**Background**

A sink maker sells a double sink whose left bowl curves round its drain. Users want to rinse and drain dishes and vegetables there without chipping china or marking the enamel. The maker needs a wire basket that stands in this bowl and lifts out full.

**Goals**

- Carry 10 kg of dishes spread over the floor, standing or lifted, with no lasting bend and under 3 mm of floor sag. Users also tip the basket on its side to empty it.
- Let two hands lift it while it stands in the bowl, with 100 mm of grip length for each.
- Leave no floor opening wider than 25 mm, so that glasses stand upright.
- Keep the floor at least 10 mm above the bowl, so that water runs off.
- Stand without rocking, within 1 mm, and put no bare steel on the bowl's floor. Anything fitted for this must resist a 15 N pull when soapy.

**Constraints**

- Outline at the top, within 3 mm: 321 mm wide, 386 mm long on the right, 435 mm over a bulge at the back left. The bulge has radius 120 mm, centred 43 mm left of the middle. It meets the back through a hollow of radius 158 mm and the left side through radius 62 mm. The other corners have radius 38 mm.
- This outline leaves 5 mm of play to the bowl, whose walls slope in by 5 degrees towards the floor.
- Height at most 140 mm; at least 90 mm deep inside.
- Mass at most 1 kg.
- Water, detergent and dishwasher at 75 °C; food contact; no sharp ends.
- 20,000 a year, at a middle price.

# The design

Heights are above the bowl's floor. "Front" is the straight short wall.

**1. What the basket must survive**

The dishes weigh 100 N and the basket about 8 N. Four cases follow:

- Standing: 108 / 4 = 27 N on each support on average, or 54 N if only two touch.
- Lifting: 108 / 2 = 54 N at each hand.
- Tipping: 100 N on one long wall. If a top and a lower loop share it, each takes 50 N.
- Floor: the cross wire nearest the back carries the largest share of any thin one, because the bulge extends beyond it. Counting half a pitch in front of it and all the floor behind it, 64 mm on average, that is (11 + 64) / 382 × 100 = 20 N.

**2. Two wire sizes**

One size throughout would be simpler to buy, but neither size works alone.

- All 2.5 mm: a hand on a 120 mm opening, its 54 N spread evenly, gives 54 × 120 / 8 / 1.53 = 529 MPa. The drawn wire yields at 450 MPa.
- All 4 mm, even with the openings at their 25 mm limit: about 12.5 m at 99 g/m, or 1.24 kg. That is over the mass limit.

So the rim, the lower ring and the two cross wires beside the hands are 4 mm, and everything else is 2.5 mm. All of it is stainless 304, for hot water and food. The wire is bright drawn, not annealed.

**3. Getting fingers between rim and bowl**

The 5 mm of play is too little for fingers.

- Handles raised above the rim, with 25 mm of finger room and 4 mm wire, would bring the rim down to 111 mm to stay under 140 mm. They also add pieces and welds.
- A rim that bows downward leaves the gap at 5 mm.
- A rim that bows inward needs no extra piece. It moves in 10.5 mm at the middle, which makes the gap 15.5 mm there. At the ends of a 100 mm grip the gap is only about 7 mm.

The model has the inward bow, which must still give way to handles (section 10). No uprights stand behind it, so fingers can pass under the rim. The opening is 116 mm between the faces of the heavy wires and 68 mm high between rim and ring. At the middle of the grip, taken as a simple beam, the stress is 54 × 120 / 4 / 6.28 = 258 MPa.

**4. A floor and walls from U-shaped wires**

Each wire forms floor and two walls in one piece, so no wire ends lie in the floor. Ten cross wires lie below and thirteen long wires on top, which gives 46 uprights. The long wires are 21.7 mm apart, or 19.2 mm between faces.

The thin cross wires set the 2.5 mm size. As a beam between the outermost long wires, the worst one sees 20 × 260 / 8 / 1.53 = 425 MPa. A 2.2 mm wire would see about 620 MPa and yield. Lifted, the 2.5 mm wire hangs from its legs, 292 mm apart: 20 × 292 / 8 / 1.53 = 477 MPa if they leave its ends free.

The walls lean out 5 degrees, like the bowl. The floor-to-wall bend has a 9 mm centre-line radius.

A flat welded mat, folded up afterwards, is the real alternative. Its back fold would have to follow the S-curve, which needs a forming die for this one bowl. Single wires need only bending programs, at the price of more handling.

**5. Following the bulge with few different wires**

The bulge is centred on a long wire, so the three wires on either side of it pair up, and three lengths each serve twice. The fourth ones differ: the left one carries feet, and the right one already lies in the hollow. Thirteen long wires need ten shapes.

The left side stays straight until just behind the last cross wire. Seven thin cross wires are therefore identical. The first one ends in the front corners and is about 2 mm narrower.

**6. Loops outside the uprights**

The rim's centre is at 121 mm and the ring's at 49 mm. Both lie outside the uprights, so the inside has no ledges apart from the two grips, and dishes push the wires against the loops. Loops and uprights together also form a shallow beam that carries the load between the feet, 280 mm apart. An outer floor wire alone would see 54 × 280 / 8 / 1.53 = 1,235 MPa there. When the basket is tipped, the ring sees 50 × 120 / 4 / 6.28 = 239 MPa across the hand opening.

**7. Feet that soap won't slide off**

Rubber caps on welded pegs need four more steel pieces and hold by friction alone. Instead, each outer long wire dips twice into a U 12.5 mm deep, between the two outermost cross wires at each end. A rubber foot snaps over the U, and its jaws close into the eye.

- The foot is just under 17 mm across and 13.5 mm high, of food-grade EPDM, 80 Shore A.
- Its slit is 1 mm wide and its channel 2 mm, against 2.5 mm wire.
- 3.25 mm of rubber lies under the steel.
- With the basket on two feet, the wire sees 54 × 21.7 / 4 / 1.53 = 191 MPa.

**8. Making 20,000 a year**

- **Rim and ring:** CNC wire bending, then a TIG butt weld in a sizing jig. This asks for tangent arcs in one plane and a joint on the front straight, between two uprights.
- **Cross and long wires:** CNC bending. Both legs of each cross wire are alike, so it fits either way round.
- **Dips:** the same bender. The centre-line radius of 3.75 mm strains the outer fibre by 1.25 / 3.75 = 33 percent, so each wire batch needs a bend trial.
- **Joints:** resistance welding at 130 floor crossings and 92 loop crossings. Wires sink 0.6 mm into each other in the floor and 0.28 mm at the loops, and the legs are bent for the 0.28 mm. The floor's heights allow for half of the 0.6 mm, and grinding the tips takes up the rest. The eight crossings of heavy wires and loops carry the lift and get a 1.5 mm TIG fillet.
- **Finish:** tips ground level with the rim and rounded by 0.5 mm, then electropolishing, which also cleans the welds.
- **Feet:** compression moulding, 36 cavities. 80,000 feet take about 2,200 shots.

Bought in: coil wire and rubber compound. There are no fasteners.

**9. Order of assembly**

1. Bend and cut the wires, with legs 0.3 mm over length. Close and dress the loops.
2. Lay the ten cross wires in the jig.
3. Lay the thirteen long wires on them and weld the floor.
4. Bring the rim up from the floor's side to its stops and weld it.
5. Bring the ring up the same way, weld it, and add the fillets.
6. Grind and round the tips, electropolish, rinse and dry.
7. Push the feet on wet and check for rocking on a flat plate.

**10. Check against the brief**

| Target | Verdict |
|---|---|
| Outline | Missed at the grips, where the sides bow in by 10.5 mm against 3 mm allowed; they must be straight again once handles replace the bow. Elsewhere met by design: 321, 386 and 435 mm, with the given curves |
| Height, inside depth | Met: 123 mm and just under 105 mm |
| Mass | Met: 3.7 m × 99 g/m + 11.7 m × 39 g/m = 0.82 kg; with feet and an allowance, 0.85 kg |
| 10 kg, no lasting bend | Not shown; with the walls carrying the span between the feet, the highest wire sum is 477 MPa, lifted, against a yield of 450 MPa that welding lowers at the crossings. The relief from legs and neighbouring wires must be worked out, then tested; if it is too small, the cross wires must be thicker |
| Sag under 3 mm | To be tested; estimated 1.4 mm standing, 2.1 mm lifted. This relies on the walls and the neighbouring wires, since the worst cross wire alone on free ends would sag about 12 mm standing and 17 mm lifted, so their help must be worked out too |
| Grip length | Missed in the bowl: 116 mm is free between the uprights, but the finger gap shrinks to about 7 mm at the ends of the 100 mm. Raised handles must replace the bow before release, leaning in so that fingers clear the wall; with the rim at 111 mm the inside is still 111 − 18.25 = 92.75 mm deep, at the price of two more pieces and their welds. The model still has the bowed rim at its original height and lacks the raised handles |
| Lifting from the bowl | To be tested with hands on the raised handles; the bow's 15.5 mm at the middle is tight for thick fingers, and only 10.5 mm is left if the rim touches the wall there |
| Floor openings | Met: 19.2 mm |
| Water gap | Met empty: 12 mm under the heavy wires, the lowest straight ones. Not shown full: about 10.6 mm with the estimated sag, less the squash of the feet; measure it under 10 kg, and deepen dips and feet if it is under 10 mm |
| Rocking within 1 mm | To be tested on each basket |
| No steel on the bowl's floor | Met: 3.25 mm of rubber |
| Feet hold 15 N soapy | To be tested; estimated 15 to 18 N, so little margin |
| 75 °C, detergent, food contact | Materials chosen for it; to be tested |
| No sharp ends | Met: rounded tips, level with the rim |
| Price | Not costed; to be done before release |

Trade-offs, some still open:

- The thin wires sink only 11 percent of their thickness into the loops. These welds need pull tests, because welding softens the drawn wire there.
- The dips are the most sharply bent part of the wire. A full basket resting on one foot gives 108 × 21.7 / 4 / 1.53 = 383 MPa, which annealed wire would not stand. A hard landing gives more, and is still to be worked out.
- Cutlery can slip out through the hand openings and the back corners, where uprights are up to about 60 mm apart. The sink maker must say whether more uprights are wanted there.
- The bare rim can touch the bowl's wall. So can the ring at the left of the bulge, where it has only about 2 mm of play. Both need soft guards against marking the enamel, which the model lacks. Whether china chips on the bare wires is untested.
- The slit in each foot holds a drop of water until it dries.

design.py (build123d, millimetres) builds the pieces and their assembly, and ends with product, the parts list, where each made piece names the folder of its shop programs. Its other words: joins: how the copies of a body hold; order: each copy with the way it comes from, and how far; carries: the load of its use; yearly: how many are made in a year; spec: the ratings, loads, sizes and flows of such a product.

FILE: design.py
"""Welded wire rinse basket for the left bowl of a kitchen sink."""
from math import cos, hypot, radians, tan

from build123d import *


LENGTH, SHORT_LENGTH, WIDTH, HEIGHT = 435, 386, 321, 123
FRAME_D, WIRE_D = 4, 2.5      # loops and heavy cross wires; all other wires
LOOP_SETDOWN = 0.28           # the uprights sink this far into the loops at each weld, and are bent for it
FLOOR_SETDOWN = 0.6           # half of it is drawn; the rest strains nothing, it only lifts the cross wires before their tips are ground
TIG_FILLET = 1.5              # leg of the fillets between heavy wires and loops; the beads aren't drawn
LEAN = 5                      # walls, degrees outward
BEND_R = 9                    # floor to wall, on the centre line
TRIM, TIP_R = 0.3, 0.5        # the tips stand this far above the rim for welding; then they are ground level with it and rounded
RIM_Z, RING_Z, FLOOR_Z = HEIGHT - FRAME_D / 2, 49, 17      # centre lines; the floor is the long wires'
RING_INSET = (RIM_Z - RING_Z) * tan(radians(LEAN))

# Grid: five cross wires in front and three behind, with the hand opening between two heavy ones
PITCH = 21.7
FIRST_Y, HEAVY_GAP, OPENING = 30, 26, 120
LONG_ROW = "ABCDEDCBIJKLM"      # left to right; the bulge is centred on E, so B, C and D are each used twice
LONG_X = [(i - len(LONG_ROW) // 2) * PITCH for i in range(len(LONG_ROW))]
FRONT_Y = [FIRST_Y + i * PITCH for i in range(5)]
HEAVY_Y = [FRONT_Y[-1] + HEAVY_GAP + i * OPENING for i in range(2)]
BACK_Y = [HEAVY_Y[1] + HEAVY_GAP + i * PITCH for i in range(3)]
CROSS_Z, HEAVY_Z = (FLOOR_Z - (WIRE_D + d) / 2 + FLOOR_SETDOWN / 2 for d in (WIRE_D, FRAME_D))

# Centre line of the rim: three like corners, and at the back a round bulge that runs out in a hollow
SIDE_X, NOSE_Y, SHORT_Y, CORNER_R = (WIDTH - FRAME_D) / 2, FRAME_D / 2, SHORT_LENGTH - FRAME_D / 2, 36
BULGE_R, HOLLOW_R, BLEND_R = 118, 160, 60      # the bulge blends into the left side just behind the last cross wire
BULGE_X, BULGE_Y = LONG_X[LONG_ROW.index("E")], LENGTH - FRAME_D / 2 - BULGE_R
GRIP_Y, GRIP_HALF, GRIP_IN, GRIP_R, GRIP_END_R = sum(HEAVY_Y) / 2, 56.5, 16, 140, 20      # each side bows inward

# Dips in the two outer long wires, each between the two outermost cross wires
DIP_Y = [FRONT_Y[0] + PITCH / 2, BACK_Y[-1] - PITCH / 2]
DIP_DEPTH, DIP_ANGLE, DIP_R = 12.5, 88, 1.5 * WIRE_D      # a U that reaches deep into the foot and keeps it upright
SHOULDER_R = 2 * WIRE_D

FOOT_D, FOOT_TOP_D, FOOT_H = 17, 8, 13.5
FOOT_FLANK_R, FOOT_SOLE_R, FOOT_TOP_R = 24, 1.5, 0.5
CHANNEL_D = WIRE_D - 0.5      # grips the wire
SLIT_W = 1                    # the mould's blade leaves this much between the jaws
MOUTH_W, MOUTH_ANGLE, MOUTH_R = 4, 30, 0.5      # a V across the top leads the dip between the jaws


def bent(corners):
    """Centre line of a wire through corners (u, v, bend radius); its two ends have no radius."""
    return FilletPolyline([c[:2] for c in corners], radius=[c[2] for c in corners[1:-1]]).wire()


def outline(inset=0, right_grip=()):
    """The shape of the bowl. An inset moves the back straight forward, so that its legs lean like the front ones."""
    side, front, back, radius = SIDE_X - inset, NOSE_Y + inset, SHORT_Y - inset, CORNER_R - inset
    left_grip = [(-x, y, r) for x, y, r in reversed(right_grip)]
    corners = [(-side, front, radius), (side, front, radius), *right_grip, (side, back, radius),
               (BULGE_X, back, HOLLOW_R), (-side, BULGE_Y - inset, BLEND_R), *left_grip]
    with BuildSketch() as bowl:
        with Locations((BULGE_X, BULGE_Y - inset)):
            Circle(BULGE_R)
        split(bisect_by=Plane.YZ.offset(-side))
        Polygon(*[c[:2] for c in corners], align=None)
        for vertex, r in [(bowl.vertices().sort_by_distance((x, y))[0].center(), r) for x, y, r in corners]:
            fillet(bowl.vertices().sort_by_distance(vertex)[0], r)
    return bowl.wire()


def rim_path():
    return outline(right_grip=[(SIDE_X, GRIP_Y - GRIP_HALF, GRIP_END_R), (SIDE_X - GRIP_IN, GRIP_Y, GRIP_R),
                               (SIDE_X, GRIP_Y + GRIP_HALF, GRIP_END_R)])


def ring_path():
    return outline(RING_INSET)


def dip(y):
    """Corners of a U whose rounded bottom lies DIP_DEPTH under the floor."""
    apex = DIP_DEPTH + DIP_R * (1 / cos(radians(DIP_ANGLE)) - 1)
    half = apex / tan(radians(DIP_ANGLE))
    return [(y - half, 0, SHOULDER_R), (y, -apex, DIP_R), (y + half, 0, SHOULDER_R)]


def leg(at_rim, at_ring, floor_z):
    """Untrimmed tip and floor corner of the upright that passes rim and ring at these places."""
    slope, tip_z = (at_rim - at_ring) / (RIM_Z - RING_Z), HEIGHT + TRIM
    return [(at_rim + slope * (tip_z - RIM_Z), tip_z - floor_z), (at_rim - slope * (RIM_Z - floor_z), 0, BEND_R)]


def span(line, d, floor_z, dips=()):
    """A U along this line, whose legs sink into both loops by the set-down."""
    inside = ((FRAME_D + d) / 2 - LOOP_SETDOWN) / cos(radians(LEAN))
    walls = [outline(inset).offset_2d(-inside) for inset in (0, RING_INSET)]
    near, far = zip(*[sorted(v.center().dot(line.direction) for v in wall.intersect(line).vertices()) for wall in walls])
    return bent([*leg(*near, floor_z), *dips, *leg(*far, floor_z)[::-1]])


def cross_path(y, d, floor_z):
    return Plane.XZ * span(Axis((0, y, 0), (1, 0, 0)), d, floor_z)


def long_path(letter):
    dips = [corner for y in DIP_Y for corner in dip(y)] if letter in (LONG_ROW[0], LONG_ROW[-1]) else []
    return Plane.YZ * span(Axis((LONG_X[LONG_ROW.index(letter)], 0, 0), (0, 1, 0)), WIRE_D, FLOOR_Z, dips)


def wire(path, d, tip_z=None):
    with BuildPart() as piece:
        with BuildSketch(Plane(path @ 0, z_dir=path % 0)):
            Circle(d / 2)
        sweep(path=path)
        if tip_z:
            split(bisect_by=Plane.XY.offset(tip_z), keep=Keep.BOTTOM)
            fillet(piece.faces().filter_by(GeomType.PLANE).edges(), TIP_R)
    return piece.part


def make_rim():
    return wire(rim_path(), FRAME_D)      # its square ends are TIG welded at the front, which uses up no wire, and dressed flush


def make_ring():
    return wire(ring_path(), FRAME_D)      # closed like the rim


def make_front_wire():
    """The first cross wire ends in the corners, so it is a little narrower than the others."""
    return wire(cross_path(FIRST_Y, WIRE_D, CROSS_Z), WIRE_D, HEIGHT - CROSS_Z)


def make_cross_wire():
    """The other cross wires all span the straight sides, as wide as at the hand opening."""
    return wire(cross_path(GRIP_Y, WIRE_D, CROSS_Z), WIRE_D, HEIGHT - CROSS_Z)


def make_heavy_wire():
    return wire(cross_path(GRIP_Y, FRAME_D, HEAVY_Z), FRAME_D, HEIGHT - HEAVY_Z)


def make_long_wire(letter):
    return wire(long_path(letter), WIRE_D, HEIGHT - FLOOR_Z)


def make_foot():
    """A rubber cone whose two jaws close through the eye of a dip."""
    channel = wire(Plane.YZ * bent([(-PITCH / 2, 0), *dip(0), (PITCH / 2, 0)]), CHANNEL_D)
    with BuildPart() as foot:
        with BuildSketch(Plane.XZ) as section:
            with BuildLine():
                Polyline((FOOT_TOP_D / 2, FOOT_H), (0, FOOT_H), (0, 0), (FOOT_D / 2, 0))
                RadiusArc((FOOT_D / 2, 0), (FOOT_TOP_D / 2, FOOT_H), -FOOT_FLANK_R)
            make_face()
            for corner, r in [((FOOT_D / 2, 0), FOOT_SOLE_R), ((FOOT_TOP_D / 2, FOOT_H), FOOT_TOP_R)]:
                fillet(section.vertices().sort_by_distance(corner)[0], r)
        revolve(axis=Axis.Z)
        with BuildSketch(Plane.YZ) as slit:
            Polygon(*[(y, FLOOR_Z + z) for y, z, _ in dip(0)], align=None)
            fillet(slit.vertices().sort_by(Axis.Y)[0], DIP_R)
        extrude(amount=SLIT_W / 2, both=True, mode=Mode.SUBTRACT)
        with BuildSketch(Plane.XZ) as mouth:
            Polygon((MOUTH_W / 2, FOOT_H), (-MOUTH_W / 2, FOOT_H), (0, FOOT_H - MOUTH_W / 2 / tan(radians(MOUTH_ANGLE))), align=None)
            fillet(mouth.vertices().sort_by(Axis.Y)[0], MOUTH_R)
        extrude(amount=FOOT_D / 2, both=True, mode=Mode.SUBTRACT)
        with Locations((0, 0, FLOOR_Z)):
            add(channel, mode=Mode.SUBTRACT)
    return foot.part


if __name__ == "__main__":
    cross_wire, heavy_wire, foot = make_cross_wire(), make_heavy_wire(), make_foot()
    long_wire = {letter: make_long_wire(letter) for letter in set(LONG_ROW)}
    laid = {letter: [Pos(x, 0, FLOOR_Z) * piece for kind, x in zip(LONG_ROW, LONG_X) if kind == letter] for letter, piece in long_wire.items()}
    assembly = Compound(children=[
        Pos(0, 0, RIM_Z) * make_rim(),  # Rim-1
        Pos(0, 0, RING_Z) * make_ring(),  # Ring-1
        Pos(0, FIRST_Y, CROSS_Z) * make_front_wire(),  # Front wire-1
        *[Pos(0, y, CROSS_Z) * cross_wire for y in FRONT_Y[1:] + BACK_Y],  # Cross wire
        *[Pos(0, y, HEAVY_Z) * heavy_wire for y in HEAVY_Y],  # Heavy wire
        *laid["A"],  # Long wire A
        *laid["B"],  # Long wire B
        *laid["C"],  # Long wire C
        *laid["D"],  # Long wire D
        *laid["E"],  # Long wire E
        *laid["I"],  # Long wire I
        *laid["J"],  # Long wire J
        *laid["K"],  # Long wire K
        *laid["L"],  # Long wire L
        *laid["M"],  # Long wire M
        *[Pos(x, y, 0) * foot for x in (LONG_X[0], LONG_X[-1]) for y in DIP_Y],  # Foot
    ])

STEEL = "stainless steel 304"      # bright drawn wire that yields at 450 MPa or more, not annealed
RUBBER = "rubber EPDM"             # food grade, 80 Shore A
LOAD, WEIGHT = 100, 8      # newtons: 10 kg of dishes, and the basket itself
GRIP_X = SIDE_X - GRIP_IN + GRIP_R * (hypot(GRIP_HALF, GRIP_IN) / GRIP_HALF - 1)      # middle of a grip
LOOPS = ["Rim-1", "Ring-1"]
LONGS = [f"Long wire {letter}-{LONG_ROW[:i + 1].count(letter)}" for i, letter in enumerate(LONG_ROW)]
CROSSES = ["Front wire-1", *[f"Cross wire-{i}" for i in range(1, len(FRONT_Y + BACK_Y))], "Heavy wire-1", "Heavy wire-2"]
FEET = {"Foot-1": LONGS[0], "Foot-2": LONGS[0], "Foot-3": LONGS[-1], "Foot-4": LONGS[-1]}

product = {
    "name": "Sink wire basket",
    "yearly": 20000,
    "pieces": {
        **{name: {"folder": name.lower().replace(" ", "_"), "material": STEEL, "finish": "polished stainless steel"}      # electropolished
           for name in ["Rim", "Ring", "Front wire", "Cross wire", "Heavy wire", *[f"Long wire {letter}" for letter in LONG_ROW]]},
        "Foot": {"folder": "foot", "material": RUBBER, "finish": "white plastic"},      # the rubber itself is white
    },
    "joins": [
        # Cross-wire resistance welds at every crossing; a loop meets each wire twice, and the loops' own butt welds aren't listed
        # The eight crossings of heavy wires and loops carry the lift, and get a TIG fillet as well
        *[[upper, lower, "weld"] for upper in LONGS for lower in CROSSES],
        *[[loop, upright, "weld"] for loop in LOOPS for upright in LONGS + CROSSES],
        *[[*pair, "snap"] for pair in FEET.items()],
    ],
    "order": [
        {"put": CROSSES},      # each groove of the jig ends in two stops, so after a mix-up one wire won't go in
        {"put": LONGS, "from": [0, 0, 1], "travel": 130},
        {"put": ["Rim-1"], "from": [0, 0, -1], "travel": 130},      # each loop is pushed up to stops in the jig; the legs give by the set-down until they are welded
        {"put": ["Ring-1"], "from": [0, 0, -1], "travel": 60},
        {"put": list(FEET), "from": [0, 0, -1], "travel": 15},      # after grinding and electropolishing; pushed on wet
    ],
    "carries": [{"on": LONGS, "newtons": LOAD}],      # spread over the whole floor
    "spec": {
        "size": [LENGTH, WIDTH, HEIGHT], "grams": 850, "use": "kitchen sink, wet, water, dishwasher", "celsius": [5, 75],
        # The hands lift the full basket: both forces act at once, against the dishes and its own weight
        "loads": [{"on": "Rim-1", "newtons": (LOAD + WEIGHT) / 2, "way": [0, 0, 1], "at": [x, GRIP_Y, RIM_Z]} for x in (-GRIP_X, GRIP_X)],
    },
}
